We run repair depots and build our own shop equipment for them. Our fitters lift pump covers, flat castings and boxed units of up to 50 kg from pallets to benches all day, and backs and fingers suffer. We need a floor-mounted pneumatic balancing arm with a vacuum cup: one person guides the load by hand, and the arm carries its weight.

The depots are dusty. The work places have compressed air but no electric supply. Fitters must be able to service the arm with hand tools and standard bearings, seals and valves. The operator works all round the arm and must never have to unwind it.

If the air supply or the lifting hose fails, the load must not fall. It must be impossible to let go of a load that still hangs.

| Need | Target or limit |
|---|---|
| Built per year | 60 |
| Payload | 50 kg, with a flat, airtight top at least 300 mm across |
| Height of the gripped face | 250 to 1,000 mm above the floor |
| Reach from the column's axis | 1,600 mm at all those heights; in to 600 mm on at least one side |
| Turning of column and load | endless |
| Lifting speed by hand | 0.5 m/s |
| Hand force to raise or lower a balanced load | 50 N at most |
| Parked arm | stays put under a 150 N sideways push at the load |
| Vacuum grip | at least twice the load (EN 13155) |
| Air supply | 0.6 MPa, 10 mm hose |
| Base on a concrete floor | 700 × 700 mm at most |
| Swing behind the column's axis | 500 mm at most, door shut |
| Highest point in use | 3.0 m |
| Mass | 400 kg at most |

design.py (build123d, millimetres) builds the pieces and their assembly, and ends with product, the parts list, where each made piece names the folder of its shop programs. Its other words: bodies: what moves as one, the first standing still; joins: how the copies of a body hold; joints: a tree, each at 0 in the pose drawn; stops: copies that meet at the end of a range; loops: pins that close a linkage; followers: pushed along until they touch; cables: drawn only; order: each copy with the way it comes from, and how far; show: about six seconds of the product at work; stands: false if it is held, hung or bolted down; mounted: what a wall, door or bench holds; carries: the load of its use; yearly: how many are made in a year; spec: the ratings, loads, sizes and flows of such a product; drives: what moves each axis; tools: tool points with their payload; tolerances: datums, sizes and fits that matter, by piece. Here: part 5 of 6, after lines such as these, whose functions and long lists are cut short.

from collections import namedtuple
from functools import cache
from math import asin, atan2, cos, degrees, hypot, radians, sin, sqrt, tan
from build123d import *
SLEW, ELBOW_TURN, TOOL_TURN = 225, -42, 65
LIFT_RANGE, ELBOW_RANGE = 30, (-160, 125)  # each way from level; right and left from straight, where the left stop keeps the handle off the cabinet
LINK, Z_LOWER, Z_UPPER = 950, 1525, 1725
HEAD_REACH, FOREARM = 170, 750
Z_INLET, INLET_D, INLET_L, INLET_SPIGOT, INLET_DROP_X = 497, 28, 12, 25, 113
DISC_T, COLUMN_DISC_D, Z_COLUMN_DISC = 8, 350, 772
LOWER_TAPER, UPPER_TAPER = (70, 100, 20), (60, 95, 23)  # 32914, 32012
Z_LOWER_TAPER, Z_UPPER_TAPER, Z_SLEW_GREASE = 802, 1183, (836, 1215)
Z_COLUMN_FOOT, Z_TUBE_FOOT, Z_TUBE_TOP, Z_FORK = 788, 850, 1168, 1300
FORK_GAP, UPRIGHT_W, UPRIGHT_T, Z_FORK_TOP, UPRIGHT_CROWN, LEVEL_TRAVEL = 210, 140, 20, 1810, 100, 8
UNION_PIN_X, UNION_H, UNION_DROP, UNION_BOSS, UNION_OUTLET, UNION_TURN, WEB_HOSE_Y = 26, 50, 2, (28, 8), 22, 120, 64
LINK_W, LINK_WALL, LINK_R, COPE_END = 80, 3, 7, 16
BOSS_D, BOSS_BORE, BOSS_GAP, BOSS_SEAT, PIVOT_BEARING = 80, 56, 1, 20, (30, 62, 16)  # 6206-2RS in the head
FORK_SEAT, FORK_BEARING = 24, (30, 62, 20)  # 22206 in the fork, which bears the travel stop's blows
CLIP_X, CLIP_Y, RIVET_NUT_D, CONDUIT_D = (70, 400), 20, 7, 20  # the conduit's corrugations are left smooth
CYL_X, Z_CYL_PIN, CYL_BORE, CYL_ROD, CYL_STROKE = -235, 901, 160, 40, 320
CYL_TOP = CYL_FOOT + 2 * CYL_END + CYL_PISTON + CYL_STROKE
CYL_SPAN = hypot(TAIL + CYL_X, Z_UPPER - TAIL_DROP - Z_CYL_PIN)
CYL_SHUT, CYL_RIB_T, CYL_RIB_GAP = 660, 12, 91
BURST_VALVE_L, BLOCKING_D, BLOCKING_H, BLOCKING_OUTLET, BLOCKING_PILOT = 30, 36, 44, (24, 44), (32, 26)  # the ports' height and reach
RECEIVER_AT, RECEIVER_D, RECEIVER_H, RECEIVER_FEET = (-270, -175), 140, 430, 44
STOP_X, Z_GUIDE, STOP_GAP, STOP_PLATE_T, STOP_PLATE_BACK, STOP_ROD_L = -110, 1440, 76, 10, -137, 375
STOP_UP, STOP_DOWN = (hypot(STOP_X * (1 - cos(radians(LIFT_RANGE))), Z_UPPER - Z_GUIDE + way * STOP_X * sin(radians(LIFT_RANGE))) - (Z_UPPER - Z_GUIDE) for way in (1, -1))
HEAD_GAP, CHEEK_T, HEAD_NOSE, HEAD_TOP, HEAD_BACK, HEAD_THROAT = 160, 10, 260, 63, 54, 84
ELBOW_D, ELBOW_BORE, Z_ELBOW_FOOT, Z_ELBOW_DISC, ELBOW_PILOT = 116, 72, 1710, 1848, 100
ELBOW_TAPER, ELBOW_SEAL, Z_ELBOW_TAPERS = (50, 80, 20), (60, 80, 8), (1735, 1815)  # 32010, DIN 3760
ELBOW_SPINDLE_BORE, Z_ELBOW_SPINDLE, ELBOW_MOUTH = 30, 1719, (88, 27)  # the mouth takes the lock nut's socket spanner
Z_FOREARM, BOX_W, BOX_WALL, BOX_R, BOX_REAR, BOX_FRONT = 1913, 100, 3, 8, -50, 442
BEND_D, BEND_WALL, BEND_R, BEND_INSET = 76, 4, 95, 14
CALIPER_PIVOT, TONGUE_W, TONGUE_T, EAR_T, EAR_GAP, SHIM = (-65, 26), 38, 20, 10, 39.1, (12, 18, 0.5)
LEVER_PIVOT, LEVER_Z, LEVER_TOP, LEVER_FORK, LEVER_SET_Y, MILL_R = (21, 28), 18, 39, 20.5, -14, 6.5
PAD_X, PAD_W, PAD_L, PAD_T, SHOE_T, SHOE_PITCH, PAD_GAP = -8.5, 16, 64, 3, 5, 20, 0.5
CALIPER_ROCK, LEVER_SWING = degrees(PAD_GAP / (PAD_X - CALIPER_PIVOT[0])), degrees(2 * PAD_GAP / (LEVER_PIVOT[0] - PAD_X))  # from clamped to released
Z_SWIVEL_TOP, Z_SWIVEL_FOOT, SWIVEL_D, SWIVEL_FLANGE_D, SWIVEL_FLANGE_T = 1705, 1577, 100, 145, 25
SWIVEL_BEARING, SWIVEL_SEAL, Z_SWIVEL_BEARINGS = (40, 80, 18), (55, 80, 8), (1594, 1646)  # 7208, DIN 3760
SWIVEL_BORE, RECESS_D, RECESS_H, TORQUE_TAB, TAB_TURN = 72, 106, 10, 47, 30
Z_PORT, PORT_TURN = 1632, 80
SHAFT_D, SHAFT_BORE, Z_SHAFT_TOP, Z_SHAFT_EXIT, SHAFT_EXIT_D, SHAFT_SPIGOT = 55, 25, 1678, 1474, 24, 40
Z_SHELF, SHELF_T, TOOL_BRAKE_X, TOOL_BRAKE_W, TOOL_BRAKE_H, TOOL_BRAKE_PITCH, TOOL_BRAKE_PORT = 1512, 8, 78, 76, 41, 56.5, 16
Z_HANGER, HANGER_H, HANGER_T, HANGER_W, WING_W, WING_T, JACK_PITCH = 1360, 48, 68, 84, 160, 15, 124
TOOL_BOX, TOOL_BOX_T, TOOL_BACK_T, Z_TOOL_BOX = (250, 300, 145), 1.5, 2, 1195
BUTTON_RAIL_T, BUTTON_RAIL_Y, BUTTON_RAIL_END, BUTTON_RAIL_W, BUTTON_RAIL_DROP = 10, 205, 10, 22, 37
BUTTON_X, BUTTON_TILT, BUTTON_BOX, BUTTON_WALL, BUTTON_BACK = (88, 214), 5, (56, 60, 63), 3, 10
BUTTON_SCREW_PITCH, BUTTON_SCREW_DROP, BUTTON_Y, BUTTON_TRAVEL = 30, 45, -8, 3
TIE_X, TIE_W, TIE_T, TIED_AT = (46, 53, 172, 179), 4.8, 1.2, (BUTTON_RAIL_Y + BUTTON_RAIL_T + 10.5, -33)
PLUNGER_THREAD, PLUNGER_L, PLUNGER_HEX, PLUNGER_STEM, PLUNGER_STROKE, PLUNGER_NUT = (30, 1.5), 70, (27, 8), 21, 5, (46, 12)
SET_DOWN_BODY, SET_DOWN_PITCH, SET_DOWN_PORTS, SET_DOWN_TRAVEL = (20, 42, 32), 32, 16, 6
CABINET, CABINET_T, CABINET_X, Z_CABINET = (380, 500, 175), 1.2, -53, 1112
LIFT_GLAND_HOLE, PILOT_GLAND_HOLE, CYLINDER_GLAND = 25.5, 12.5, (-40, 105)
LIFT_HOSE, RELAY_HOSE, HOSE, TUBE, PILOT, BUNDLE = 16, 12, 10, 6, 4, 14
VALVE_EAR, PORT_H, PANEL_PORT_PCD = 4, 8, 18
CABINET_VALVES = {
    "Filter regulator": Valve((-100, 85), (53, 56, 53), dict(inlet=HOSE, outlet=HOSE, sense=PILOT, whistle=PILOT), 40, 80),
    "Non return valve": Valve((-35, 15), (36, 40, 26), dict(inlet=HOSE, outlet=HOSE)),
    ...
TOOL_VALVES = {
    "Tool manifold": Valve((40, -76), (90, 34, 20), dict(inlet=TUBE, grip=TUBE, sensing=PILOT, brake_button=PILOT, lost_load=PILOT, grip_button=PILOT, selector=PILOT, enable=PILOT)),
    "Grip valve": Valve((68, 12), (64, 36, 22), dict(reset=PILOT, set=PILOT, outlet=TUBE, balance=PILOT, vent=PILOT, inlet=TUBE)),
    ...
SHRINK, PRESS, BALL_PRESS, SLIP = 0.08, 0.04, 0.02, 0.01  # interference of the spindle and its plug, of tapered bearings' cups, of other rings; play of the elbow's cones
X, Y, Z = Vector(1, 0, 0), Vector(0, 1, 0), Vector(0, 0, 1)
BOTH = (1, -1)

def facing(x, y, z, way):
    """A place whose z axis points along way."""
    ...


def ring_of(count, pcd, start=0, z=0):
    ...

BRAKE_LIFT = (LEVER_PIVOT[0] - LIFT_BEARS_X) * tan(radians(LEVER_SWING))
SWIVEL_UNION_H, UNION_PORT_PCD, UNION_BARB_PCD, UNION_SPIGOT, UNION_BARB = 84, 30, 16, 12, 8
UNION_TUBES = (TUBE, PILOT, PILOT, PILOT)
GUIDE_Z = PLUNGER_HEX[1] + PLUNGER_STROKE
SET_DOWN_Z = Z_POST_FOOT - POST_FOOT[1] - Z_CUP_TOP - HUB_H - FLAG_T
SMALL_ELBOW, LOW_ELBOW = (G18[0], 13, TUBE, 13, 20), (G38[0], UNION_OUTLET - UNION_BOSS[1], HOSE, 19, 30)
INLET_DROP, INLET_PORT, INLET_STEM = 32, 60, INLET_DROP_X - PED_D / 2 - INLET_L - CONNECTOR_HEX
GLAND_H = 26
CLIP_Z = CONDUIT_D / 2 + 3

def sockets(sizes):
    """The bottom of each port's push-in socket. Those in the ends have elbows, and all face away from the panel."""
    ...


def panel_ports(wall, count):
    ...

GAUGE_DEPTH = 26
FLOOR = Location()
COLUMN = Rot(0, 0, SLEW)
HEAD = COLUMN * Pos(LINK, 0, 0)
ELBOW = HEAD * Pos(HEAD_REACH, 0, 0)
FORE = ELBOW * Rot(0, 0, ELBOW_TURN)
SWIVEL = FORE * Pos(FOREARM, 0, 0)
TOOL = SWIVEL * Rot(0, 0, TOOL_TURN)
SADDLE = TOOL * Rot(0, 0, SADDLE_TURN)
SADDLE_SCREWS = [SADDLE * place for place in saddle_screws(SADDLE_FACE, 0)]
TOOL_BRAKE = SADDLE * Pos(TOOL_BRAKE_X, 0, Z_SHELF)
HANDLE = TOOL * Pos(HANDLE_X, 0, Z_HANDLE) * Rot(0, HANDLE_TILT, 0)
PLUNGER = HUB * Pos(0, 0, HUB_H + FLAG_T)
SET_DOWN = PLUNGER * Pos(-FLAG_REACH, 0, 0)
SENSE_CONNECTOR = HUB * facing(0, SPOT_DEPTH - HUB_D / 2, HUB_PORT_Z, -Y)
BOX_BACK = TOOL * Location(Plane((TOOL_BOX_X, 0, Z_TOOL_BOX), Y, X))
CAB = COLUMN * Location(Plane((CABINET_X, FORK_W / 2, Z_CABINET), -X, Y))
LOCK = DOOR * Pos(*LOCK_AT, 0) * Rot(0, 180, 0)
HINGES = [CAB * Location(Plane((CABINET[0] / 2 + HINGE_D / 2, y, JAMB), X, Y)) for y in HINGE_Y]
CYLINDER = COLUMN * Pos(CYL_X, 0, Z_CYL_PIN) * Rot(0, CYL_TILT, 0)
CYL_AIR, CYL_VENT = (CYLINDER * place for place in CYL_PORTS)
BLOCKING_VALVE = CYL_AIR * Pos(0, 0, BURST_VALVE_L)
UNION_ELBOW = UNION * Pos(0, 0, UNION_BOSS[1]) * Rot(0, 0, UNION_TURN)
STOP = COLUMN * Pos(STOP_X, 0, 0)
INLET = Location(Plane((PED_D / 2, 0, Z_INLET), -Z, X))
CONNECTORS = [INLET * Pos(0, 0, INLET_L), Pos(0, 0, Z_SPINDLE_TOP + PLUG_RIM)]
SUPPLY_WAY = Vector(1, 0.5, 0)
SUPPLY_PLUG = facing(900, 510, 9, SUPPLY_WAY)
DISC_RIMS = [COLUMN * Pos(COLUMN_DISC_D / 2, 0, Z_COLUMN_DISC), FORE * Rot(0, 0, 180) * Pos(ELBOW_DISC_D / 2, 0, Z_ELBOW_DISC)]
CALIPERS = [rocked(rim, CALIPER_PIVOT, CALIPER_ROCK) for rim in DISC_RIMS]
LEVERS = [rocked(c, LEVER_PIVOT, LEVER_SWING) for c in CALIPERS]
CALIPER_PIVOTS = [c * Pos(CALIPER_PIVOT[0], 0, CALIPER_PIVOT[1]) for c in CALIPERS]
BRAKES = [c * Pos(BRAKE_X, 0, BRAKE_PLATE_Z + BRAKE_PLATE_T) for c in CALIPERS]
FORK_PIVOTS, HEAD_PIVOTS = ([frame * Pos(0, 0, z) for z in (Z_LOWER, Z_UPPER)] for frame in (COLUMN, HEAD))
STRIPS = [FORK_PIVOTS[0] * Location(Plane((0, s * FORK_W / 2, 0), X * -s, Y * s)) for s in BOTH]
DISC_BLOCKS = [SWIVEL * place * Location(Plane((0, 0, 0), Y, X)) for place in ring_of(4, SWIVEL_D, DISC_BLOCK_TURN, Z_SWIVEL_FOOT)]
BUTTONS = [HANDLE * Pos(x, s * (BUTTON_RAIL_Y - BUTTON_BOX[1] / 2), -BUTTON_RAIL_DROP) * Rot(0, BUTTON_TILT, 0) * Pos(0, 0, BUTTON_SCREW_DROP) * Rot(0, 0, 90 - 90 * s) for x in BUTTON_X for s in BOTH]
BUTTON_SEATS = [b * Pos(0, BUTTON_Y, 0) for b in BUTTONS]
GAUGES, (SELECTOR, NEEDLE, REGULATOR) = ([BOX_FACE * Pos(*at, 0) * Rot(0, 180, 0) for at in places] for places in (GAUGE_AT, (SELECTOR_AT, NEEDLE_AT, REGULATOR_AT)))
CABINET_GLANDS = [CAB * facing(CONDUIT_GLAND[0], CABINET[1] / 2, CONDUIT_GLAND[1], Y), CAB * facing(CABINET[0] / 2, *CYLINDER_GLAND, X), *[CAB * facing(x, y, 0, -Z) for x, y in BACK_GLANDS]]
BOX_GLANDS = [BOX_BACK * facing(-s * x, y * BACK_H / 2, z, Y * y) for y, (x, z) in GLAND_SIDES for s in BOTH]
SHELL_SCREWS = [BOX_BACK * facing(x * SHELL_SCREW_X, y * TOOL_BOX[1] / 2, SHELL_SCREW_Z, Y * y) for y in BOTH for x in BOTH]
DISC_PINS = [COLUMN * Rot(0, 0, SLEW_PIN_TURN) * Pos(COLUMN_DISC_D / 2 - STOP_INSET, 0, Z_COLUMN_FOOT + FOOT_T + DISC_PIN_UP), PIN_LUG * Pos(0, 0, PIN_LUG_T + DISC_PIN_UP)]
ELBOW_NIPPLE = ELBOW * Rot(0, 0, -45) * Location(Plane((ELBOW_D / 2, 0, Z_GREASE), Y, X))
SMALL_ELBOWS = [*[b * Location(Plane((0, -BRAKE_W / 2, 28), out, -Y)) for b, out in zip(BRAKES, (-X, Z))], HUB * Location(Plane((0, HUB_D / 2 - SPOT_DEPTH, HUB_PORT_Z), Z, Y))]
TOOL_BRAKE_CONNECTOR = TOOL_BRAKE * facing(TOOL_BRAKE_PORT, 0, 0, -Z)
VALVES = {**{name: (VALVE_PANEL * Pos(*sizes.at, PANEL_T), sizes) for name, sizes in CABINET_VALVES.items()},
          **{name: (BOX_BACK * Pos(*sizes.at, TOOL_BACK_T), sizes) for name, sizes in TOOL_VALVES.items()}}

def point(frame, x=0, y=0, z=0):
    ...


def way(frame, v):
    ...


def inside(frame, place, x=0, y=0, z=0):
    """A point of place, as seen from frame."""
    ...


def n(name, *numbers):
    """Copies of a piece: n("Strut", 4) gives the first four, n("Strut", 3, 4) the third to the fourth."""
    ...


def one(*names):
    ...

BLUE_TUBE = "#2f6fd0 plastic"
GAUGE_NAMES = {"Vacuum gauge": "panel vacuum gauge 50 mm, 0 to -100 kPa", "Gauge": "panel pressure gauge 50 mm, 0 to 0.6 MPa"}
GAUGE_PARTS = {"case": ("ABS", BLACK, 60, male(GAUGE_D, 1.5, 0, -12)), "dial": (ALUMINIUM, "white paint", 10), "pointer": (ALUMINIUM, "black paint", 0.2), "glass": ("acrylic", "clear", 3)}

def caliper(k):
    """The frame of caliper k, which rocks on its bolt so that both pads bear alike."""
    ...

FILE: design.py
def link(k):
    return [*one(f"Link tube-{k}", f"Fork boss-{k}", f"Head boss-{k}"), *n("Fork bearing outer ring", 2 * k - 1, 2 * k), *n("Pivot bearing outer ring", 2 * k - 1, 2 * k)]


CABINET_GLAND_COPIES, BOX_GLAND_COPIES = one("Conduit gland", "Lift gland", *n("Hose gland", 2), "Tube gland", "Pilot gland"), one("Conduit gland-2", "Tube gland-2", *n("Bundle gland", 2))
CABINET_GLAND_NUTS, BOX_GLAND_NUTS = one("Gland nut", "Lift gland nut", *n("Gland nut", 2, 4), "Pilot gland nut"), n("Gland nut", 5, 8)
VALVE_SCREWS, TOOL_VALVE_SCREWS, CLINCH_NUTS = n("Valve screw", 2 * len(CABINET_VALVES)), n("Tool valve screw", 2 * len(TOOL_VALVES)), n("Clinch nut", 4 + 2 * len(TOOL_VALVES))
BUTTON_JOINTS = dict(zip(("enable button", "brake button", "grip button", "release button"), n("Black button", 2) + n("Red button", 2)))
BODIES = {
    "pedestal": one("Floor plate"),
    "column": [*one("Lower slew bearing cup", "Upper slew bearing cup", "Lower bearing housing", "Foot plate", "Column tube", "Upper bearing housing", "Platform", "Cabinet bracket",
                    "Fork web", "Column cap", "Column union body", "Union elbow", "Union screw", "Disc pin", "Cylinder pin", "Air receiver", "Cabinet", "Valve panel", *CABINET_VALVES),
               *n("Cylinder rib", 2), *n("Fork upright", 2), *n("Fork rib", 2), *n("Stop bracket", 2), *n("Column cap screw", 4), *n("Fork bearing inner ring", 4),
               *n("Pivot spacer", 4), *n("Slew grease nipple", 2), *n("Fork pin", 2), *n("Levelling strip", 2), *n("Pin washer", 5, 6), *n("Pin screw", 4), *n("Pin screw", 9, 10), *n("Levelling block", 4),
               *n("Block screw", 8), *n("Levelling screw", 4), *n("Receiver screw", 2), *n("Cabinet jamb", 2), *n("Cabinet clamp bar", 2), *n("Cabinet screw", 4), *n("Panel standoff", 4),
               *n("Panel screw", 4), *VALVE_SCREWS, *CABINET_GLAND_COPIES, *CABINET_GLAND_NUTS, *n("Hinge pin half", 2)],
    "lower link": [*link(1), *n("Conduit clip", 2), *n("Clip rivet nut", 2), *n("Clip screw", 2)],
    "upper link": [*link(2), *n("Tail plate", 2), *n("Tail washer", 2), *n("Pin screw", 11, 12), *n("Stop spacer", 2),
                   *one("Tail pin", "Eye bearing inner ring", "Rod end ball", "Stop bolt", "Stop bolt nut")],
    "cylinder": one("Lift cylinder barrel", "Hose burst valve", "Blocking valve", "Silencer"),
    "piston rod": one("Lift cylinder rod", "Rod eye", "Rod lock nut", "Eye bearing outer ring", "Eye circlip"),
    "stop guide": [*one("Stop guide", "Guide bush"), *n("Guide pivot screw", 2)],
    "stop rod": [*one("Stop rod", "Stop sleeve", "Stop lock nut", "Rod end housing"), *n("Stop buffer", 2), *n("Stop washer", 2), *n("Stop nut", 2)],
    "head": [*one("Elbow housing", "Elbow flange", "Elbow brake disc", "Elbow seal", "Grease nipple", "Elbow cap", "Elbow gland", "Elbow stop block"), *n("Head cheek", 2), *n("Head web", 2), *n("Disc bolt", 4),
             *n("Disc nut", 4), *n("Elbow stop screw", 2), *n("Elbow bearing cup", 2), *n("Elbow cap screw", 4), *n("Pivot bearing inner ring", 4), *n("Pivot spacer", 5, 8), *n("Head pin", 2),
             *n("Pin washer", 4), *n("Pin screw", 5, 8)],
    "forearm": [*one("Elbow spindle", "Elbow tab washer", "Elbow lock nut", "Forearm box", "Rear cap", "Front cap", "Forearm tube", "Forearm bend", "Drop tube", "Wrist flange", "Brake tongue", "Striker", "Pin lug", "Disc pin-2", "Swivel housing", "Swivel seal",
                     "Swivel brake disc", "Grease port", "Swivel union stator", "Torque pin"), *n("Elbow bumper", 2), *n("Bumper screw", 4), *n("Elbow bearing cone", 2), *n("Wrist bolt", 6), *n("Wrist washer", 6), *n("Wrist nut", 6),
                *n("Wrist jack screw", 6), *n("Swivel bearing outer ring", 2), *n("Disc block", 4), *n("Disc block screw", 4)],
    "tool": [*one("Swivel shaft", "Swivel tab washer", "Swivel lock nut", "Swivel union rotor", "Conduit grommet", "Brake saddle", "Tool brake cylinder case", "Tool brake connector", "Hanger block", "Hanger pin",
                  "Hanger washer", "Hanger screw", "Post plate", "Post", "Post foot", "Tool box back", "Tool box", "Brake selector", "Selector ring nut", "Needle valve", "Needle ring nut",
                  "Load regulator", "Regulator ring nut", *TOOL_VALVES, "Front clamp plate", "Rear clamp plate", "Handle arm", "Handle plate", "Cup plunger guide", "Cup lock nut",
                  "Set down valve", *[f"{name} {part}" for name in GAUGE_NAMES for part in GAUGE_PARTS]),
             *[copy for name in ("Swivel bearing inner ring", "Tilt jack screw", "Tilt lock nut", "Hanger lug", "Box rail", "Gauge ring nut", "Handle half", "Button rail",
                                 "Set down valve screw") for copy in n(name, 2)],
             *[copy for name in ("Tool brake screw", "Box back screw", "Tool box screw", "Post clamp screw", "Tube clamp", "Tube clamp screw", "Button box", "Button lid", "Button valve", "Button bezel",
                                 "Cable tie") for copy in n(name, 4)],
             *n("Button box insert", 8), *n("Button box screw", 8), *n("Button lid screw", 16), *n("Saddle screw", 3), *TOOL_VALVE_SCREWS, *CLINCH_NUTS, *BOX_GLAND_COPIES, *BOX_GLAND_NUTS],
    "cup": one("Cup plunger rod", "Valve flag", "Cup hub", "Suction cup", "Cup ring", "Cup lip seal", "Tube elbow-3", "Sense connector", *n("Cup screw", 4)),
    "set down plunger": one("Set down plunger"),
    **{f"{axis} caliper": caliper(k) for k, axis in enumerate(("slew", "elbow"), 1)},
    **{f"{axis} brake piston": one(f"Brake cylinder piston-{k}", f"Lever lift screw-{k}") for k, axis in enumerate(("slew", "elbow"), 1)},
    **{f"{axis} brake lever": [*one(f"Caliper lever-{k}", f"Lever pin-{k}", f"Lever set screw-{k}", f"Brake shoe-{2 * k}", f"Brake pad-{2 * k}"), *n("Lever pad screw", 2 * k - 1, 2 * k)]
       for k, axis in enumerate(("slew", "elbow"), 1)},
    "tool brake piston": one("Tool brake cylinder piston", "Tool brake pad", "Tool pad washer", "Tool pad screw"),
    "door": [*one("Cabinet door", "Lock case", "Lock ring nut"), *n("Hinge socket half", 2)],
    "lock": one("Lock handle", "Lock cam", "Cam screw"),
    **{name: [copy] for name, copy in BUTTON_JOINTS.items()},
}


def joined(kind, first, *others):
    return [[*one(first), other, kind] for other in one(*others)]


# Steel frames are MIG welded, the sheet boxes TIG welded at their corners. Screws in tapped metal go in with medium thread lock.
JOINS = [
    *joined("weld", "Pedestal tube", "Floor plate", "Pedestal flange", "Inlet socket", *n("Strut", 4)), *joined("weld", "Floor plate", *n("Strut", 4)),
    *joined("weld", "Neck", "Neck flange"), *joined("press", "Column spindle", "Neck", "Spindle plug", "Lower slew bearing cone"),  # these three are shrink fits
    *joined("weld", "Column tube", "Lower bearing housing", "Upper bearing housing", "Cabinet bracket"), *joined("weld", "Foot plate", "Lower bearing housing", *n("Cylinder rib", 2)),
    *joined("weld", "Lower bearing housing", *n("Cylinder rib", 2)), *joined("crimp", "Link tube", *n("Clip rivet nut", 2)),
    *joined("weld", "Platform", "Upper bearing housing", "Fork web", *n("Fork upright", 2), *n("Fork rib", 2), *n("Stop bracket", 2)), *joined("weld", "Fork web", *n("Fork upright", 2), *n("Stop bracket", 2)),
    *joined("press", "Disc collar", "Slew seal"), *joined("press", "Lower bearing housing", "Lower slew bearing cup"), *joined("press", "Upper bearing housing", "Upper slew bearing cup"),
    *joined("weld", "Link tube-2", *n("Tail plate", 2)), *joined("weld", "Fork boss-2", *n("Tail plate", 2)),
    *joined("press", "Rod eye", "Eye bearing outer ring"), *joined("snap", "Rod eye", "Eye circlip"), *joined("press", "Stop sleeve", *n("Stop buffer", 2)), *joined("press", "Stop guide", "Guide bush"),
    *joined("weld", "Elbow housing", "Elbow flange", *n("Head web", 2)), *joined("press", "Elbow housing", "Elbow seal", *n("Elbow bearing cup", 2)),
    *joined("weld", "Forearm box", "Elbow spindle", "Rear cap", "Front cap", "Striker", "Pin lug"),
    *joined("weld", "Forearm tube", "Front cap", "Forearm bend"), *joined("weld", "Drop tube", "Forearm bend", "Wrist flange"), *joined("weld", "Rear cap", "Brake tongue"),
    *joined("press", "Swivel housing", "Swivel seal", "Torque pin", *n("Swivel bearing outer ring", 2)), *joined("weld", "Swivel brake disc", *n("Disc block", 4)),
    *joined("press", "Swivel shaft", "Conduit grommet", *n("Swivel bearing inner ring", 2)),
    *joined("weld", "Post plate", *n("Hanger lug", 2)), *joined("weld", "Post", "Post plate", "Post foot", *n("Box rail", 2)),
    *joined("weld", "Handle arm", "Front clamp plate", "Handle plate"), *joined("weld", "Handle half", "Handle half-2"),
    *joined("press", "Tool box back", *CLINCH_NUTS), *joined("tie", "Button rail", *n("Cable tie", 4)),
    *joined("glue", "Suction cup", "Cup lip seal"),
    *joined("glue", "Suction cup", "Cup hub", "Cup ring"),  # flange sealant on both faces, which only seals: the four screws hold
    *joined("press", "Cabinet", *n("Panel standoff", 4)), *joined("weld", "Cabinet", *n("Hinge pin half", 2), *n("Cabinet jamb", 2)), *joined("weld", "Cabinet door", *n("Hinge socket half", 2)),
    *[join for k in (1, 2) for join in (
        *joined("weld", f"Fork upright-{k}", f"Fork rib-{k}"), *joined("weld", f"Link tube-{k}", f"Fork boss-{k}", f"Head boss-{k}"), *joined("weld", f"Head cheek-{k}", *n("Head web", 2)),
        *joined("press", f"Fork boss-{k}", *n("Fork bearing outer ring", 2 * k - 1, 2 * k)), *joined("press", f"Head boss-{k}", *n("Pivot bearing outer ring", 2 * k - 1, 2 * k)),
        *joined("weld", f"Caliper plate-{k}", f"Caliper hook-{k}", *n("Caliper ear", 2 * k - 1, 2 * k)),
        *joined("weld", f"Handle half-{k}", f"Button rail-{k}"))],
    *[join for name in GAUGE_NAMES for join in (*joined("press", f"{name} case", f"{name} dial", f"{name} glass"), *joined("press", f"{name} dial", f"{name} pointer"))],
    *[join for k in range(1, 5) for join in joined("press", f"Button box-{k}", *n("Button box insert", 2 * k - 1, 2 * k))],  # the inserts are melted in
    *[join for k in range(1, 5) for join in joined("glue", f"Brake shoe-{k}", f"Brake pad-{k}")],
]


def joint(name, kind, on, moves, frame, axis, **more):
    return {"name": name, "type": kind, "on": on, "moves": moves, "at": point(frame), "axis": way(frame, axis), **more}


# Each caliper rocks until its hook's pad meets the disc, and its lever then closes the other pad flat on it. Rocked the other way, the open lever's pad touches with its outer edge.
PAD_EDGE = PAD_X + PAD_W / 2
CALIPER_DROOP = LEVER_SWING * (LEVER_PIVOT[0] - PAD_EDGE) / (PAD_EDGE - CALIPER_PIVOT[0]) - CALIPER_ROCK
ELBOW_ENDS = [end - ELBOW_TURN for end in ELBOW_RANGE]
JOINTS = [
    joint("slew", "hinge", "pedestal", "column", COLUMN * Pos(0, 0, Z_LOWER_TAPER), Z, holds_by="hand"),  # like elbow and swivel, it swings free until its brake gets air
    joint("lift", "hinge", "column", "upper link", FORK_PIVOTS[1], -Y, range=[-LIFT_RANGE, LIFT_RANGE]),
    joint("lower link", "hinge", "column", "lower link", FORK_PIVOTS[0], -Y),
    joint("head", "hinge", "upper link", "head", HEAD_PIVOTS[1], -Y),
    joint("cylinder", "hinge", "column", "cylinder", CYLINDER, -Y),
    joint("piston rod", "slide", "cylinder", "piston rod", CYLINDER * Pos(0, 0, CYL_TOP), Z, range=[CYL_SHUT - CYL_SPAN, CYL_SHUT + CYL_STROKE - CYL_SPAN]),
    joint("stop guide", "hinge", "column", "stop guide", STOP * Pos(0, 0, Z_GUIDE), -Y),
    joint("stop rod", "slide", "stop guide", "stop rod", STOP * Pos(0, 0, Z_GUIDE), Z, range=[STOP_UP, STOP_DOWN]),
    joint("elbow", "hinge", "head", "forearm", ELBOW * Pos(0, 0, Z_ELBOW_TAPERS[1]), Z, range=ELBOW_ENDS, holds_by="hand"),
    joint("tool swivel", "hinge", "forearm", "tool", SWIVEL * Pos(0, 0, Z_SWIVEL_BEARINGS[1]), Z, holds_by="hand"),
    *[j for axis, on, c, pivot, b in zip(("slew", "elbow"), ("column", "forearm"), CALIPERS, CALIPER_PIVOTS, BRAKES) for j in (
        joint(f"{axis} caliper", "hinge", on, f"{axis} caliper", pivot, -Y, range=[-CALIPER_DROOP, CALIPER_ROCK], holds_by="load"),
        joint(f"{axis} brake", "slide", f"{axis} caliper", f"{axis} brake piston", b, -Z, range=[0, BRAKE_LIFT], holds_by="load", after={f"{axis} caliper": CALIPER_ROCK}),
        joint(f"{axis} brake lever", "hinge", f"{axis} caliper", f"{axis} brake lever", c * Pos(LEVER_PIVOT[0], 0, LEVER_PIVOT[1]), -Y, range=[0, LEVER_SWING], after={f"{axis} caliper": CALIPER_ROCK}))],
    joint("tool brake", "slide", "tool", "tool brake piston", TOOL_BRAKE * Pos(0, 0, TOOL_BRAKE_H), Z, range=[0, 1], holds_by="load"),
    joint("cup plunger", "slide", "tool", "cup", PLUNGER * Pos(0, 0, GUIDE_Z + PLUNGER_L / 2), Z, range=[0, PLUNGER_STROKE], holds_by="load"),
    joint("set down valve", "slide", "tool", "set down plunger", SET_DOWN * Pos(0, 0, SET_DOWN_Z / 2), Z, range=[0, SET_DOWN_TRAVEL]),
    joint("door", "hinge", "column", "door", HINGES[0], Z, range=[0, 180], holds_by="hand", after={"lock": 90}),
    joint("lock", "hinge", "door", "lock", LOCK, Z, range=[0, 90], holds_by=one("Lock case", "Lock handle")),
    *[joint(name, "slide", "tool", name, seat, -Z, range=[0, BUTTON_TRAVEL], holds_by="hand") for name, seat in zip(BUTTON_JOINTS, BUTTON_SEATS)],
]


def put(copies, frame=None, direction=Z, travel=40):
    copies = one(copies) if isinstance(copies, str) else copies
    return {"put": copies, **({"from": way(frame, direction), "travel": travel} if frame else {})}


def by(copy, *moves):
    """Straight moves (frame, vector), from its place outward."""
    return {"put": [copy], "path": [way(frame, v) for frame, v in moves]}


def each(copies, frames, direction=Z, travel=40):
    return [put([copy], frame, direction, travel) for copy, frame in zip(copies, frames)]


def pair(copies, frame, travel=40, direction=Y):
    """Two copies, one from each side."""
    return [put([copy], frame, direction * s, travel) for copy, s in zip(copies, BOTH)]


def group(name, frame, direction, travel, *steps):
    return [{"group": name, "steps": list(steps)}, put(["@" + name], frame, direction, travel)]


def bearings(name, first, spacer, frame):
    """Both bearings of a boss, and the spacers, which a dab of grease keeps in its mouths."""
    return [*[put(one(f"{name} inner ring-{first + k}", f"{name} outer ring-{first + k}"), frame, Y * s, 30) for k, s in enumerate(BOTH)], *pair(n("Pivot spacer", spacer, spacer + 1), frame, 10)]


def caliper_steps(k):
    c, lever, lower, upper = CALIPERS[k - 1], LEVERS[k - 1], 2 * k - 1, 2 * k
    return [*group(f"caliper {k}", DISC_RIMS[k - 1], X, 110,
                   put(f"Caliper plate-{k}"), put(f"Caliper hook-{k}", c, -Z), put(n("Caliper ear", lower, upper), c, -Z), *pair(n("Caliper shim", lower, upper), c, 10, -Y),
                   *group(f"shoe {k}", c, -X, 30, put(f"Brake shoe-{lower}"), put(f"Brake pad-{lower}", c)), put(n("Pad screw", lower, upper), c, -Z),
                   *group(f"lever {k}", c, -X, 120, put(f"Caliper lever-{k}"), put(f"Brake shoe-{upper}", lever, -Z), put(f"Brake pad-{upper}", lever, -Z), put(n("Lever pad screw", lower, upper), lever)),
                   put(f"Lever pin-{k}", c, Y), put(f"Lever set screw-{k}", lever, X), put(one(f"Brake cylinder case-{k}", f"Brake cylinder piston-{k}"), c), put(n("Brake tie screw", 4 * k - 3, 4 * k), c, Z, 80),
                   put(f"Lever lift screw-{k}", c, -Z), put(f"Tube elbow-{k}", c, -Y)),
            put(f"Caliper bolt-{k}", c, Y * BOTH[k - 1], 80), put(f"Caliper nut-{k}", c, -Y * BOTH[k - 1])]


def button_steps(k):
    b = BUTTONS[k - 1]
    return [*group(f"button {k}", b, -Y, 30, put(f"Button box-{k}"), put(n("Button box insert", 2 * k - 1, 2 * k), b, Y),
                   put([f"Button valve-{k}", list(BUTTON_JOINTS.values())[k - 1]], b, -Z, 90), put(f"Button bezel-{k}", b),
                   put(f"Button lid-{k}", b, -Z), put(n("Button lid screw", 4 * k - 3, 4 * k), b, -Z)),
            put(n("Button box screw", 2 * k - 1, 2 * k), b, Y)]


ORDER = [
    put("Floor plate"), put("Pedestal tube", FLOOR), put(n("Strut", 4), FLOOR, Z, 600), put("Inlet socket", INLET), put("Pedestal flange", FLOOR),
    put(n("Anchor stud", 4), FLOOR), put(n("Anchor washer", 4), FLOOR, Z, 50), put(n("Anchor nut", 4), FLOOR, Z, 50),
    put("Riser connector", INLET), put("Inlet elbow", INLET), put("Inlet valve", FLOOR, -Z), put("Supply coupling", FLOOR),
    *group("spindle", FLOOR, Z, 40, put("Neck flange"), put("Neck", FLOOR), put("Column spindle", FLOOR, Z, 140), put("Spindle plug", FLOOR, Z, 50)),
    put(n("Flange screw", 6), FLOOR, Z, 50), put("Column brake disc", FLOOR, Z, 540), put("Disc collar", FLOOR, Z, 540), put(n("Collar screw", 6), FLOOR),
    put("Lower slew bearing cone", FLOOR, Z, 440), put("Slew seal", FLOOR, Z, 460),
    *group("column", FLOOR, Z, 520,
           put("Foot plate"), put("Lower bearing housing", FLOOR), put("Column tube", FLOOR), put("Upper bearing housing", FLOOR), put(n("Cylinder rib", 2), COLUMN, -X), put("Cabinet bracket", COLUMN, Y),
           put("Platform", FLOOR), put(n("Fork upright", 2), FLOOR), put(n("Fork rib", 2), COLUMN, X, 90), put("Fork web", COLUMN, -X), put(n("Stop bracket", 2), COLUMN, -X),
           put("Lower slew bearing cup", FLOOR, -Z, 50), put(n("Slew grease nipple", 2), COLUMN, -Y, 10)),
    put(one("Upper slew bearing cone", "Upper slew bearing cup"), FLOOR, Z, 640), put("Slew tab washer", FLOOR, Z, 620), put("Slew lock nut", FLOOR, Z, 620), put("Riser connector-2", FLOOR, Z, 120),
    put(one("Column union stem", "Column union body"), FLOOR, Z, 100), put("Union screw", FLOOR),
    put("Column cap", FLOOR, Z, 520), put(n("Column cap screw", 4), FLOOR), put("Union elbow", FLOOR),
    *group("lower link", COLUMN, X, 130, put("Link tube"), put("Fork boss", COLUMN, -X), put("Head boss", COLUMN, X), *bearings("Fork bearing", 1, 1, COLUMN), *bearings("Pivot bearing", 1, 5, HEAD),
           put(n("Clip rivet nut", 2), FLOOR), put(n("Conduit clip", 2), FLOOR), put(n("Clip screw", 2), FLOOR)),
    put("Fork pin", COLUMN, Y, 280),
    *group("upper link", FLOOR, Z, 160, put("Link tube-2"), put("Fork boss-2", COLUMN, -X), put("Head boss-2", COLUMN, X), *pair(n("Tail plate", 2), COLUMN, 70),
           *bearings("Fork bearing", 3, 3, COLUMN), *bearings("Pivot bearing", 3, 7, HEAD)),
    put("Fork pin-2", COLUMN, Y, 280), *pair(n("Levelling strip", 2), COLUMN), *pair(n("Pin screw", 2), COLUMN), *pair(n("Pin screw", 3, 4), COLUMN),
    *[step for k, s in zip((1, 3), BOTH) for step in (put(n("Levelling block", k, k + 1), COLUMN, Y * s), put(n("Block screw", 2 * k - 1, 2 * k + 2), COLUMN, Y * s, 50))],
    *pair(n("Levelling screw", 2), STRIPS[0], 45, X), *pair(n("Levelling screw", 3, 4), STRIPS[1], 45, X),
    *group("stop", COLUMN, -X, 260, put("Stop rod"), put("Stop lock nut", FLOOR), put(one("Rod end housing", "Rod end ball"), FLOOR),
           *[put(copy, FLOOR, -Z, 280) for copy in ("Stop nut", "Stop washer", "Stop sleeve", "Stop buffer")], *group("guide", FLOOR, -Z, 280, put("Stop guide"), put("Guide bush", FLOOR)),
           *[put(copy, FLOOR, -Z, 80) for copy in ("Stop buffer-2", "Stop washer-2", "Stop nut-2")], *pair(n("Stop spacer", 2), COLUMN)),
    *pair(n("Guide pivot screw", 2), COLUMN), put("Stop bolt", COLUMN, Y, 130), put("Stop bolt nut", COLUMN, -Y),
    *group("cylinder", COLUMN, -X, 220, put(one("Lift cylinder barrel", "Lift cylinder rod")), put("Rod lock nut", CYLINDER, Z, 60), put("Rod eye", CYLINDER, Z, 50),
           put(one("Eye bearing inner ring", "Eye bearing outer ring"), COLUMN, -Y), put("Eye circlip", COLUMN, -Y), put("Hose burst valve", CYL_AIR), put("Blocking valve", CYL_AIR), put("Silencer", CYL_VENT)),
    put("Cylinder pin", COLUMN, Y, 130), *pair(n("Pin washer", 5, 6), COLUMN), *pair(n("Pin screw", 9, 10), COLUMN),
    put("Tail pin", COLUMN, Y, 110), *pair(n("Tail washer", 2), COLUMN), *pair(n("Pin screw", 11, 12), COLUMN),
    *group("head", HEAD, X, 110, put("Elbow housing"), put("Elbow flange", FLOOR), put("Head web-2", FLOOR, -Z, 90), put("Head web", FLOOR, -Z), *pair(n("Head cheek", 2), HEAD),
           put(one("Elbow bearing cone", "Elbow bearing cup"), FLOOR, -Z, 60), put(one("Elbow bearing cone-2", "Elbow bearing cup-2"), FLOOR), put("Elbow seal", FLOOR),
           put("Grease nipple", ELBOW_NIPPLE, Z, 10), put("Elbow brake disc", FLOOR), put(n("Disc bolt", 4), FLOOR), *[by(nut, (FLOOR, -Z * 15), (ELBOW * place, X * 110)) for nut, place in zip(n("Disc nut", 4), ring_of(4, 0))],
           put("Elbow stop block", FLOOR), put(n("Elbow stop screw", 2), FLOOR, -Z, 20)),
    put(n("Head pin", 2), HEAD, Y, 190),
    *[step for k in (1, 3) for step in (*pair(n("Pin washer", k, k + 1), HEAD), *pair(n("Pin screw", k + 4, k + 5), HEAD))],
    *group("forearm", FLOOR, Z, 140, put("Forearm box"), put("Elbow spindle", FLOOR, -Z, 120), put("Rear cap", FORE, -X), put("Front cap", FORE, X), put("Forearm tube", FORE, X),
           put("Forearm bend", FORE, X), put("Drop tube", FLOOR, -Z), put("Wrist flange", FLOOR, -Z), put("Brake tongue", FORE, -X), put("Striker", FLOOR, -Z), put("Pin lug", FORE, Y),
           *pair(n("Elbow bumper", 2), FORE), put(n("Bumper screw", 2), FORE, Y), put(n("Bumper screw", 3, 4), FORE, -Y)),
    put("Elbow tab washer", FLOOR, -Z), put("Elbow lock nut", FLOOR, -Z), put("Elbow cap", FLOOR, -Z), put(n("Elbow cap screw", 4), FLOOR, -Z), put("Elbow gland", FLOOR, -Z),
    *caliper_steps(1), *caliper_steps(2), *[by(pin, (FLOOR, Z * 40), (place, out * 120)) for pin, place, out in zip(n("Disc pin", 2), DISC_PINS, (X, Y))],
    *group("swivel", FLOOR, -Z, 100,
           put("Swivel housing"), put("Torque pin", FLOOR), put(one("Swivel bearing inner ring", "Swivel bearing outer ring"), FLOOR, -Z), put("Swivel seal", FLOOR, -Z),
           put(one("Swivel bearing inner ring-2", "Swivel bearing outer ring-2"), FLOOR, Z, 70),
           *group("swivel disc", FLOOR, -Z, 30, put("Swivel brake disc"), put(n("Disc block", 4), FLOOR)), *each(n("Disc block screw", 4), DISC_BLOCKS),
           put("Swivel shaft", FLOOR, -Z, 120), put("Swivel tab washer", FLOOR, Z, 50), put("Swivel lock nut", FLOOR, Z, 50), put(one("Swivel union rotor", "Swivel union stator"), FLOOR, Z, 60),
           put("Grease port", SWIVEL * Rot(0, 0, PORT_TURN), X), put("Conduit grommet", SADDLE, -X)),
    *[by(copy, (FLOOR, Z * rise), (SWIVEL * place, X * 120)) for name, rise, turn in (("Wrist bolt", 60, 0), ("Wrist washer", -20, 0), ("Wrist nut", -20, 0), ("Wrist jack screw", 20, 30))
      for copy, place in zip(n(name, 6), ring_of(6, 0, turn))],
    *group("tool brake", FLOOR, -Z, 220, put("Brake saddle"), put(one("Tool brake cylinder case", "Tool brake cylinder piston"), FLOOR), put(n("Tool brake screw", 4), FLOOR, -Z),
           put("Tool brake pad", FLOOR), put("Tool pad washer", FLOOR), put("Tool pad screw", FLOOR)),
    *each(n("Saddle screw", 3), SADDLE_SCREWS, Z, 80), put("Tool brake connector", FLOOR, -Z),
    *group("hanger", FLOOR, -Z, 60, put("Hanger block"), put(n("Tilt jack screw", 2), FLOOR, Z, 40), put(n("Tilt lock nut", 2), FLOOR, -Z)),
    *group("post", FLOOR, -Z, 80, put("Post"), put("Post plate", FLOOR), put(n("Hanger lug", 2), FLOOR), put("Post foot", FLOOR, -Z), put(n("Box rail", 2), TOOL, X)),
    put("Hanger pin", TOOL, X, 100), put("Hanger washer", TOOL, -X), put("Hanger screw", TOOL, -X),
    *group("tool box back", TOOL, X, 40, put("Tool box back"), *each(n("Clinch nut", 4), SHELL_SCREWS, -Z), put(CLINCH_NUTS[4:], TOOL, -X),
           *each(BOX_GLAND_COPIES, BOX_GLANDS), *each(BOX_GLAND_NUTS, BOX_GLANDS, -Z, 14)),
    put(n("Box back screw", 4), TOOL, X), put(one(*TOOL_VALVES), TOOL, X), put(TOOL_VALVE_SCREWS, TOOL, X),
    *group("tool box", TOOL, X, 115, put("Tool box"),
           *[put(one(*[f"{name} {part}" for part in GAUGE_PARTS]), TOOL, X, 50) for name in GAUGE_NAMES], put(n("Gauge ring nut", 2), TOOL, -X, 150),
           put(one("Brake selector", "Needle valve", "Load regulator"), TOOL, -X, 200), put(one("Selector ring nut", "Needle ring nut", "Regulator ring nut"), TOOL, X, 50)),
    put(n("Tool box screw", 2), FLOOR), put(n("Tool box screw", 3, 4), FLOOR, -Z),
    *group("cup", FLOOR, -Z, 70, put("Cup hub"), put("Suction cup", FLOOR, -Z), put("Cup ring", FLOOR, -Z, 80), put(n("Cup screw", 4), FLOOR), put("Cup lip seal", FLOOR, -Z),
           put("Tube elbow-3", TOOL, Y), put("Sense connector", TOOL, -Y), put("Valve flag", FLOOR), put(one("Cup plunger rod", "Cup plunger guide"), FLOOR), put("Cup lock nut", FLOOR, Z, 80)),
    put(one("Set down valve", "Set down plunger"), TOOL, -X), put(n("Set down valve screw", 2), TOOL, -X),
    *group("handle arm", TOOL, X, 40, put("Handle arm"), put("Front clamp plate", TOOL, -X), put("Handle plate", TOOL, X)),
    put("Rear clamp plate", TOOL, -X), put(n("Post clamp screw", 4), TOOL, -X, 70), put(n("Tube clamp", 2), TOOL, X),
    *group("handle", TOOL, X, 40, put("Handle half"), put("Handle half-2", HANDLE, -Y), put(n("Button rail", 2), HANDLE, -Z), *[step for k in range(1, 5) for step in button_steps(k)]),
    put(n("Tube clamp", 3, 4), TOOL, X), put(n("Tube clamp screw", 4), TOOL, X, 50), {"put": n("Cable tie", 4), "in_place": "tied"},
    put("Air receiver", COLUMN, -Y), put(n("Receiver screw", 2), FLOOR, -Z),
    *group("cabinet", CAB, Z, 40, put("Cabinet"), put(n("Cabinet jamb", 2), CAB), put(n("Hinge pin half", 2), CAB, X), put(n("Panel standoff", 4), CAB, -Z),
           *each(CABINET_GLAND_COPIES, CABINET_GLANDS),
           *[by(nut, (place, -Z * 40), (CAB, Z * 220 - inside(CAB, place, z=-40))) for nut, place in zip(CABINET_GLAND_NUTS, CABINET_GLANDS)],
           *group("valves", CAB, Z, 180, put("Valve panel"), put(one(*CABINET_VALVES), CAB), put(VALVE_SCREWS, CAB)), put(n("Panel screw", 4), CAB)),
    put(n("Cabinet clamp bar", 2), CAB, Z, 180), put(n("Cabinet screw", 4), CAB),
    {"group": "door", "steps": [put("Cabinet door"), put(n("Hinge socket half", 2), CAB, X), put(one("Lock case", "Lock handle"), CAB), put("Lock ring nut", CAB, -Z), put("Lock cam", CAB, -Z), put("Cam screw", CAB, -Z)]},
    {**put(["@door"], FLOOR, Z, 25), "turn": {"at": point(HINGES[0]), "axis": [0, 0, 1], "angle": 100}},
]


def run(body, frame, radius, *corners):
    """Stations along straights that are joined by bends of this radius."""
    corners = [Vector(corner) for corner in corners]
    legs = [(b - a).normalized() for a, b in zip(corners, corners[1:])]
    stations = [(corners[0], legs[0])]
    for corner, before, after in zip(corners[1:], legs, legs[1:]):
        lead = radius * tan(radians(before.get_angle(after)) / 2)
        stations += [(corner - before * lead, before), (corner + after * lead, after)]
    stations.append((corners[-1], legs[-1]))
    return [[body, point(frame, *p), way(frame, heading)] for k, (p, heading) in enumerate(stations) if k == 0 or (p - stations[k - 1][0]).length > 1]


def curve(body, frame, first, last, *points):
    """Stations of a hose that lies in a free curve; first and last are its headings at the ends."""
    points = [Vector(p) for p in points]
    legs = [b - a for a, b in zip(points, points[1:])]
    headings = [first, *[before / before.length ** 2 + after / after.length ** 2 for before, after in zip(legs, legs[1:])], last]
    return [[body, point(frame, *p), way(frame, Vector(heading).normalized())] for p, heading in zip(points, headings)]


def hose(d, *runs, finish="black plastic"):
    stations = [station for part in runs for station in part]
    return {"d": d, "finish": finish, "through": [s for k, s in enumerate(stations) if k == 0 or s[1] != stations[k - 1][1]]}


def port(name, which):
    place, sizes = VALVES[name]
    return place * sockets(sizes)[which]


def inward(gland_place, strand=None):
    """A gland seen from within its box; a strand is one of up to seven tubes that share it, the last in the middle."""
    return gland_place * Rot(180, 0, 0) * (Location() if strand is None else [*ring_of(6, 10, 0, -8), Pos(0, 0, -8)][strand])


def crossing(body, box, d, level, *two_ends):
    """From one port or gland of a box to another, at this level above its back."""
    corners = []
    for end in two_ends:
        mouth = inside(box, end)
        out = inside(box, end, z=1) - mouth
        corners.append([mouth, mouth + out * (abs(level - mouth.Z) if abs(out.Z) > 0.5 else 16 + 3.4 * d)])
    return run(body, box, 3.3 * d, *corners[0], *corners[1][::-1])


def in_cabinet(d, level, a, b):
    return crossing("column", CAB, d, level, a, b)

def in_box(d, level, a, b):
    return crossing("tool", BOX_BACK, d, level, a, b)


def elbow_mouth(frame, place, sizes=SMALL_ELBOW):
    return inside(frame, place, sizes[4] / 2, 0, sizes[1])


SUPPLY_GLAND, RECEIVER_GLAND, SLEW_BRAKE_GLAND, PILOT_GLAND = (inside(COLUMN, place) for place in CABINET_GLANDS[2:])
Z_CONDUIT, Z_UNION_OUTLET, Z_INLET_HOSE = Z_LOWER + LINK_W / 2 + CLIP_Z, Z_FORK - UNION_DROP + UNION_OUTLET, Z_INLET - INLET_DROP - INLET_PORT
SELECTOR_PORTS, NEEDLE_PORTS, REGULATOR_PORTS = ([valve_place * p for p in panel_ports(TOOL_BOX_T, count)] for valve_place, count in ((SELECTOR, 3), (NEEDLE, 2), (REGULATOR, 3)))
GAUGE_PORTS = [g * facing(0, 0, -GAUGE_DEPTH, -Z) for g in GAUGES]
SLEW_BRAKE_MOUTH, ELBOW_BRAKE_MOUTH, CUP_MOUTH = (elbow_mouth(frame, place) for frame, place in zip((COLUMN, FORE, TOOL), SMALL_ELBOWS))
TOOL_BRAKE_MOUTH, CYLINDER_GLAND_AT = inside(TOOL, TOOL_BRAKE_CONNECTOR, z=8), inside(COLUMN, CABINET_GLANDS[1])
CYLINDER_MOUTH, PILOT_MOUTH = inside(COLUMN, BLOCKING_VALVE, BLOCKING_OUTLET[1] / 2, 0, BLOCKING_OUTLET[0]), inside(COLUMN, BLOCKING_VALVE, 0, PORT_H - BLOCKING_PILOT[1], BLOCKING_PILOT[0])
LIFT_OUTLET, Z_CONDUIT_END = inside(CAB, port("Lowering valve", "outlet")), Z_FOREARM - BEND_R - 2
TOP_GLAND, BOX_TOP_GLANDS, BUNDLE_GLANDS = inside(COLUMN, CABINET_GLANDS[0], z=8), [inside(TOOL, g) for g in BOX_GLANDS[:2]], [inside(TOOL, g, z=8) for g in BOX_GLANDS[2:]]
SENSE_MOUTH, SET_DOWN_MOUTHS = inside(TOOL, SENSE_CONNECTOR, z=8), [inside(TOOL, SET_DOWN, 0, s * SET_DOWN_PORTS / 2, SET_DOWN_Z + SET_DOWN_BODY[2]) for s in BOTH]
LEFT_GLAND, RIGHT_GLAND = BOX_GLANDS[2:]
LEFT_BUNDLE_END, RIGHT_BUNDLE_END = Vector(40, BUTTON_BOX[1] / 2 - BUTTON_RAIL_Y, -68), Vector(190, *TIED_AT)


def button_mouths(seat):
    return [inside(HANDLE, seat * p) for p in panel_ports(BUTTON_WALL, 2)]


# No electrics. One supply: works air at 0.6 MPa, by the 10 mm floor hose, the inlet valve, the riser in the spindle and the column's union.
#   Filter regulator (0.5 MPa) > non-return valve > manifold, on which the receiver hangs.
#   Lift cylinder: manifold > reserve valve > relay regulator > lowering valve > hose > blocking valve > burst valve > rod side. These last two are screwed into the cylinder's port.
#     The working 0.5 m/s takes 550 l/min, and the relay vents 600 at the most. The burst valve shuts at 700: 0.63 m/s loaded, 0.73 empty. After any smaller leak the arm meets its
#     100 J buffer with under 70 J. The throttle on the cap end holds a runaway rise to 1.6 m/s at the most.
#   Cup: tool manifold > grip valve > ejector, which draws through the filter. The grip button sets the grip valve, and it stays set.
#     A second tube from the cup, in which no air flows, takes its vacuum to the vacuum manifold: gauge, sensing valve and lost-load valve.
#   Balance: the selector, a shuttle valve, passes the unloaded regulator's 0.149 MPa, or 0.237 MPa from grip valve > balance latch > load regulator > needle valve.
#     The sensing valve sets the latch at -45 kPa, where the cup holds four times the rated load. If the vacuum fades from there, it whistles and the latch stays set:
#     only the lost-load valve resets it, under -2 kPa, when nothing hangs on the cup. The sealed load limiter lets no more than 0.26 MPa on to the relay, which lifts 65 kg at the most.
#   Brakes: the brake selector, or the brake button through the selector's third port > tool brake, and pilot of the brake valve > slew and elbow brakes.
#   Release takes both hands: enable (right) feeds release (left). In the cabinet that signal holds the blocking valve open and shifts the lowering valve, and the load sinks at 0.15 m/s.
#     It reaches the grip valve's reset only through the set-down valve, which opens when the tool has come down 3 mm on the cup's plunger. A load that hangs keeps the plunger out,
#     whatever it weighs and whatever holds the arm. Once reset, the grip valve vents the loaded balance, and its other outlet opens the ejector's vent.
#   Air failure: the low-pressure valve feels it ahead of the non-return valve, and whistles for 30 s on a reservoir of its own. The ejector is shut off while the cup holds its vacuum,
#     so the receiver keeps the balance for about 35 s. At 0.35 MPa the reserve valve cuts off both regulators that bleed, and the blocking valve shuts. What is left works the brakes,
#     the ejector and the release, so the load is still lowered from the handle. The blocking valve's button bleeds the cylinder for service.
# The conduit holds supply, load pressure, brake pilot and the lowering signal, which pass the swivel's union, and the elbow brake's tube.
# Conduits and bundles are drawn as one cable each, and the tubes in the boxes without their service loops
TOP, BOX_TOP = CABINET_GLANDS[0], BOX_GLANDS[0]
CABINET_TUBES = [  # size, level above the back, and both ends
    (HOSE, 92, port("Filter regulator", "outlet"), port("Non return valve", "inlet")),
    (HOSE, 78, port("Non return valve", "outlet"), port("Manifold", "inlet")),
    (HOSE, 90, port("Manifold", "lift"), port("Reserve valve", "inlet")),
    (HOSE, 118, port("Reserve valve", "outlet"), port("Relay regulator", "inlet")),
    (RELAY_HOSE, 104, port("Relay regulator", "outlet"), port("Lowering valve", "inlet")),
    (PILOT, 112, port("Filter regulator", "sense"), port("Low pressure valve", "sense")),
    (PILOT, 94, port("Filter regulator", "whistle"), port("Whistle reservoir", "inlet")),
    (PILOT, 92, port("Whistle reservoir", "outlet"), port("Low pressure valve", "inlet")),
    (PILOT, 78, port("Reserve valve", "unloaded"), port("Unloaded regulator", "inlet")),
    (PILOT, 64, port("Unloaded regulator", "outlet"), port("Balance selector", "unloaded")),
    (PILOT, 48, inward(TOP, 3), port("Balance selector", "loaded")),
    (PILOT, 84, port("Balance selector", "outlet"), port("Load limiter", "inlet")),
    (PILOT, 108, port("Load limiter", "outlet"), port("Relay regulator", "pilot")),
    (TUBE, 84, port("Manifold", "tool"), inward(TOP, 4)),
    (TUBE, 74, port("Manifold", "brakes"), port("Brake valve", "inlet")),
    (PILOT, 88, inward(TOP, 1), port("Brake valve", "pilot")),
    (TUBE, 66, port("Brake valve", "outlet"), port("Brake tee", "inlet")),
    (TUBE, 62, port("Brake tee", "elbow"), inward(TOP, 2)),
    (PILOT, 80, inward(TOP, 5), port("Release tee", "inlet")),
    (PILOT, 102, port("Release tee", "lowering"), port("Lowering valve", "pilot")),
    (PILOT, 60, port("Release tee", "blocking"), port("Blocking shuttle", "lowering")),
    (PILOT, 78, port("Reserve valve", "blocking"), port("Blocking shuttle", "reserve")),
]
BOX_TUBES = [
    (TUBE, 50, inward(BOX_TOP, 1), port("Tool manifold", "inlet")),
    (TUBE, 64, port("Tool manifold", "grip"), port("Grip valve", "inlet")),
    (TUBE, 58, port("Grip valve", "outlet"), port("Vacuum ejector", "inlet")),
    (PILOT, 56, port("Grip valve", "vent"), port("Vacuum ejector", "vent")),
    (TUBE, 52, port("Vacuum ejector", "vacuum"), port("Vacuum filter", "outlet")),
    (TUBE, 44, port("Vacuum filter", "inlet"), inward(RIGHT_GLAND, 1)),
    (PILOT, 58, inward(LEFT_GLAND, 0), port("Vacuum manifold", "cup")),
    (PILOT, 80, port("Vacuum manifold", "gauge"), GAUGE_PORTS[0]),
    (PILOT, 50, port("Vacuum manifold", "sensing"), port("Vacuum sensing valve", "sense")),
    (PILOT, 68, port("Vacuum manifold", "lost_load"), port("Lost load valve", "sense")),
    (PILOT, 60, port("Tool manifold", "sensing"), port("Vacuum sensing valve", "inlet")),
    (PILOT, 50, port("Tool manifold", "lost_load"), port("Lost load valve", "inlet")),
    (PILOT, 40, port("Vacuum sensing valve", "outlet"), port("Balance latch", "set")),
    (PILOT, 44, port("Lost load valve", "outlet"), port("Balance latch", "reset")),
    (PILOT, 92, port("Grip valve", "balance"), port("Balance latch", "inlet")),
    (PILOT, 52, port("Balance latch", "alarm"), port("Vacuum sensing valve", "alarm")),
    (PILOT, 86, port("Balance latch", "outlet"), REGULATOR_PORTS[1]),
    (PILOT, 78, REGULATOR_PORTS[0], GAUGE_PORTS[1]),
    (PILOT, 86, REGULATOR_PORTS[2], NEEDLE_PORTS[0]),
    (PILOT, 50, NEEDLE_PORTS[1], inward(BOX_TOP, 2)),
    (PILOT, 50, port("Tool manifold", "selector"), SELECTOR_PORTS[2]),
    (PILOT, 42, port("Tool manifold", "brake_button"), inward(LEFT_GLAND, 5)),
    (PILOT, 90, inward(LEFT_GLAND, 3), SELECTOR_PORTS[1]),
    (PILOT, 62, SELECTOR_PORTS[0], port("Tool brake tee", "inlet")),
    (PILOT, 52, port("Tool brake tee", "pilot"), inward(BOX_TOP, 0)),
    (PILOT, 54, port("Tool manifold", "grip_button"), inward(RIGHT_GLAND, 3)),
    (PILOT, 38, inward(RIGHT_GLAND, 0), port("Grip valve", "set")),
    (PILOT, 50, port("Tool manifold", "enable"), inward(RIGHT_GLAND, 5)),
    (PILOT, 80, inward(RIGHT_GLAND, 2), inward(LEFT_GLAND, 4)),
    (PILOT, 86, inward(LEFT_GLAND, 2), port("Set down tee", "inlet")),
    (PILOT, 34, port("Set down tee", "lowering"), inward(BOX_TOP, 6)),
    (PILOT, 50, port("Set down tee", "set_down"), inward(LEFT_GLAND, 1)),  # to the set-down valve
    (PILOT, 52, inward(LEFT_GLAND, 6), port("Grip valve", "reset")),  # from it
]
CABLES = [
    hose(HOSE, curve("pedestal", FLOOR, X, SUPPLY_WAY, (INLET_DROP_X + 4, 0, Z_INLET_HOSE), (INLET_DROP_X + 32, 0, Z_INLET_HOSE), (240, -8, 390), (370, 0, 340), (475, 45, 275), (525, 105, 195),
                     (510, 170, 100), (440, 180, 42), (365, 125, 28), (420, 45, 5), (530, 60, 5), (595, 165, 5), (565, 295, 5), (485, 410, 5), (370, 340, 5), (330, 175, 5), (385, 15, 16),
                     (515, -10, 5), (630, 50, 5), (690, 210, 5), (745, 375, 5), point(SUPPLY_PLUG, z=-20), point(SUPPLY_PLUG, z=20))),
    hose(HOSE, run("pedestal", FLOOR, 35, point(CONNECTORS[0], z=-15), (0, 0, Z_INLET), point(CONNECTORS[1], z=-15))),
    hose(HOSE, run("column", COLUMN, 33, elbow_mouth(COLUMN, UNION_ELBOW, LOW_ELBOW), (WEB_HOSE_Y / tan(radians(UNION_TURN)), WEB_HOSE_Y, Z_UNION_OUTLET),
                   (SUPPLY_GLAND.X, WEB_HOSE_Y, Z_UNION_OUTLET), SUPPLY_GLAND), in_cabinet(HOSE, 102, inward(CABINET_GLANDS[2]), port("Filter regulator", "inlet"))),
    hose(HOSE, in_cabinet(HOSE, 120, port("Manifold", "receiver"), inward(CABINET_GLANDS[3])),
         run("column", COLUMN, 33, RECEIVER_GLAND, (RECEIVER_GLAND.X, RECEIVER_AT[1], RECEIVER_GLAND.Z), (RECEIVER_AT[0] + RECEIVER_D / 2, RECEIVER_AT[1], RECEIVER_GLAND.Z))),
    hose(LIFT_HOSE, run("column", CAB, 52, LIFT_OUTLET, (LIFT_OUTLET.X, *CYLINDER_GLAND), (CABINET[0] / 2, *CYLINDER_GLAND)),
         run("column", COLUMN, 70, CYLINDER_GLAND_AT, CYLINDER_GLAND_AT - X * 100, CYLINDER_GLAND_AT + Vector(-85, -35, 130)),
         run("cylinder", COLUMN, 70, CYLINDER_MOUTH - Z * 50, CYLINDER_MOUTH)),
    hose(PILOT, in_cabinet(PILOT, 66, port("Blocking shuttle", "outlet"), inward(CABINET_GLANDS[5])),
         curve("column", COLUMN, -Y, (-0.2, 0.15, 1), PILOT_GLAND, PILOT_GLAND - Y * (GLAND_H + 2), PILOT_GLAND + Vector(12, -44, 14), (-122, 80, 1375), (-116, 88, 1422)),
         curve("cylinder", COLUMN, (-1, 0.45, 0), -X, (-172, 112, 1455), (-225, 140, 1430), PILOT_MOUTH + X * 14, PILOT_MOUTH)),
    hose(TUBE, in_cabinet(TUBE, 112, port("Brake tee", "slew"), inward(CABINET_GLANDS[4])),
         run("column", COLUMN, 30, SLEW_BRAKE_GLAND, (SLEW_BRAKE_GLAND.X, -78, SLEW_BRAKE_GLAND.Z), (-30, -78, SLEW_BRAKE_MOUTH.Z), (25, -78, SLEW_BRAKE_MOUTH.Z), SLEW_BRAKE_MOUTH - X * 45, SLEW_BRAKE_MOUTH)),
    *[hose(d, in_cabinet(d, level, a, b), finish=BLUE_TUBE) for d, level, a, b in CABINET_TUBES],
    hose(CONDUIT_D, curve("column", COLUMN, Z, (1, -0.45, 0.05), TOP_GLAND, TOP_GLAND + Z * 40, (-108, 202, 1480), (-120, 155, 1528), (-108, 92, 1556), (-50, 35, Z_CONDUIT)),
         run("lower link", COLUMN, 0, (CLIP_X[0] - 8, 0, Z_CONDUIT), (CLIP_X[1] + 10, 0, Z_CONDUIT)), run("lower link", COLUMN, 0, (700, 0, Z_CONDUIT - 1), (780, 0, Z_CONDUIT)),
         run("head", ELBOW, 95, (-100, 0, Z_CONDUIT + 3), (0, 0, Z_CONDUIT + 3), (0, 0, Z_ELBOW_FOOT)),
         run("forearm", FORE, 64, (0, 0, Z_ELBOW_DISC), (0, 0, 2078), (275, 0, Z_FOREARM), (BOX_FRONT, 0, Z_FOREARM)),
         run("forearm", FORE, BEND_R, (BOX_FRONT, 0, Z_FOREARM), (FOREARM, 0, Z_FOREARM), (FOREARM, 0, Z_CONDUIT_END))),
    *[hose(d, curve("forearm", SWIVEL, -Z, -Z, start.position, end.position + Z * PORT_H, end.position), finish=BLUE_TUBE)
      for d, start, end in zip(UNION_TUBES, ring_of(4, 10, TAB_TURN, Z_CONDUIT_END), ring_of(4, UNION_PORT_PCD, TAB_TURN, Z_SWIVEL_TOP - RECESS_H + SWIVEL_UNION_H))],
    hose(TUBE, run("forearm", FORE, 62, (32, 0, 2020), (52, 20, 2105), (-85, 50, 2110), (ELBOW_BRAKE_MOUTH.X, ELBOW_BRAKE_MOUTH.Y, 2020), ELBOW_BRAKE_MOUTH)),
    *[hose(d, run("tool", SADDLE, 3.2 * d, top, (top.X, top.Y, Z_SHAFT_EXIT + rise), (-22, 0.6 * top.Y, Z_SHAFT_EXIT + rise)), finish=BLUE_TUBE)
      for d, top, rise in zip(UNION_TUBES, [place.position for place in ring_of(4, UNION_BARB_PCD, z=Z_SHAFT_TOP - UNION_SPIGOT - UNION_BARB)], (-5, 0, 4, 0))],
    hose(CONDUIT_D, run("tool", TOOL, 61, inside(TOOL, SADDLE, -21, 0, Z_SHAFT_EXIT), inside(TOOL, SADDLE, -92, 0, Z_SHAFT_EXIT), BOX_TOP_GLANDS[0] + Z * 64, BOX_TOP_GLANDS[0] + Z * 8)),
    hose(TUBE, in_box(TUBE, 50, port("Tool brake tee", "brake"), inward(BOX_GLANDS[1])),
         curve("tool", TOOL, Z, Z, BOX_TOP_GLANDS[1], BOX_TOP_GLANDS[1] + Z * 34, (BOX_TOP_GLANDS[1] + TOOL_BRAKE_MOUTH) / 2 + Z * 8, TOOL_BRAKE_MOUTH - Z * 12, TOOL_BRAKE_MOUTH)),
    *[hose(d, in_box(d, level, a, b), finish=BLUE_TUBE) for d, level, a, b in BOX_TUBES],
    *[hose(BUNDLE, run("tool", TOOL, 44, top, top - Z * 42, (80, s * 66, 945), *[inside(TOOL, HANDLE, *corner) for corner in corners]))
      for top, s, corners in zip(BUNDLE_GLANDS, (-1, 1), (((-30, -150, -66), LEFT_BUNDLE_END), ((-45, 150, -60), (5, *TIED_AT), RIGHT_BUNDLE_END)))],
    hose(TUBE, run("tool", TOOL, 30, inside(TOOL, HANDLE, -46, 128, -50), (40, 70, 850), CUP_MOUTH + Z * 55, CUP_MOUTH)[:-2], run("cup", TOOL, 0, CUP_MOUTH + Z * 15, CUP_MOUTH)),
    hose(PILOT, curve("tool", TOOL, (-0.2, -0.5, -1), (-0.4, -0.1, -1), (88, -146, 880), (78, -161, 845), (68, -170, 815)),
         curve("cup", TOOL, (-0.6, 0.45, -0.8), Y, (54, -165, 788), (36, -142, 772), (12, -96, 762), SENSE_MOUTH - Y * 14, SENSE_MOUTH)),
    *[hose(PILOT, run("tool", TOOL, 14, (82, -92, 921 + dz), (55, -40, 896 + dz), (mouth.X, -40, 892 + dz), mouth + Z * (60 + dz), mouth)) for mouth, dz in zip(SET_DOWN_MOUTHS, (2.5, -2.5))],
    *[hose(PILOT, run("tool", HANDLE, 14, LEFT_BUNDLE_END + Vector(0, dy, dz), (mouth.X - 2, mouth.Y + dy, LEFT_BUNDLE_END.Z + dz - sag), mouth))
      for seat, dz, sag in zip(BUTTON_SEATS[1::2], (2.5, -2.5), (0, 5)) for mouth, dy in zip(button_mouths(seat), (2.5, -2.5))],
    *[hose(PILOT, run("tool", HANDLE, 14, start + Z * dz, (mouth.X - 8, start.Y + 4, -88 + dz), (mouth.X, mouth.Y, -84 + dz), mouth))
      for seat, start in zip(BUTTON_SEATS[::2], (Vector(62, *TIED_AT), RIGHT_BUNDLE_END)) for mouth, dz in zip(button_mouths(seat), (2.5, -2.5))],
]

# Bearing seats, by their heights in each piece: JS7 on the size as drawn is an M7 to P7 fit on the ring. Those in weldments are bored after welding.
SEATS = {
    "Lower bearing housing": [Z_LOWER_TAPER - Z_COLUMN_FOOT + 10],
    "Upper bearing housing": [Z_UPPER_TAPER - Z_TUBE_TOP + 10],
    "Elbow housing": [z - Z_ELBOW_FOOT + 10 for z in Z_ELBOW_TAPERS],
    "Swivel housing": [z - Z_SWIVEL_FOOT + 10 for z in Z_SWIVEL_BEARINGS],
    **{name: [s * (gap / 2 - depth / 2) for s in BOTH] for name, gap, depth in (("Fork boss", FORK_GAP, FORK_SEAT), ("Head boss", HEAD_GAP, BOSS_SEAT))},
    "Rod eye": [0],
}

# Journals and seal lands are ground: diameter as drawn, height above the floor, band. On the ring's size that is m6 for the lower slew cone,
# js6 for the upper, which the nut slides, h6 for the elbow's cones and n5 for the swivel's rings. Each of these two pairs shares one journal.
SPINDLE_BASE = Z_COLUMN_DISC - DISC_T
JOURNALS = {
    "Column spindle": (SPINDLE_BASE, [(LOWER_TAPER[0] + BALL_PRESS, Z_LOWER_TAPER + 10, "js6"), (UPPER_TAPER[0], Z_UPPER_TAPER + 10, "js6")]),
    "Elbow spindle": (Z_ELBOW_SPINDLE, [(ELBOW_SEAL[0], Z_ELBOW_DISC - 5, "h8"), (ELBOW_TAPER[0] - SLIP, Z_ELBOW_TAPERS[0] + 10, "js6")]),
    "Swivel shaft": (Z_HANGER + HANGER_H, [(SHAFT_D, Z_SWIVEL_FOOT + 5, "h8"), (SWIVEL_BEARING[0] + BALL_PRESS, Z_SWIVEL_BEARINGS[0] + 5, "js5")]),
}
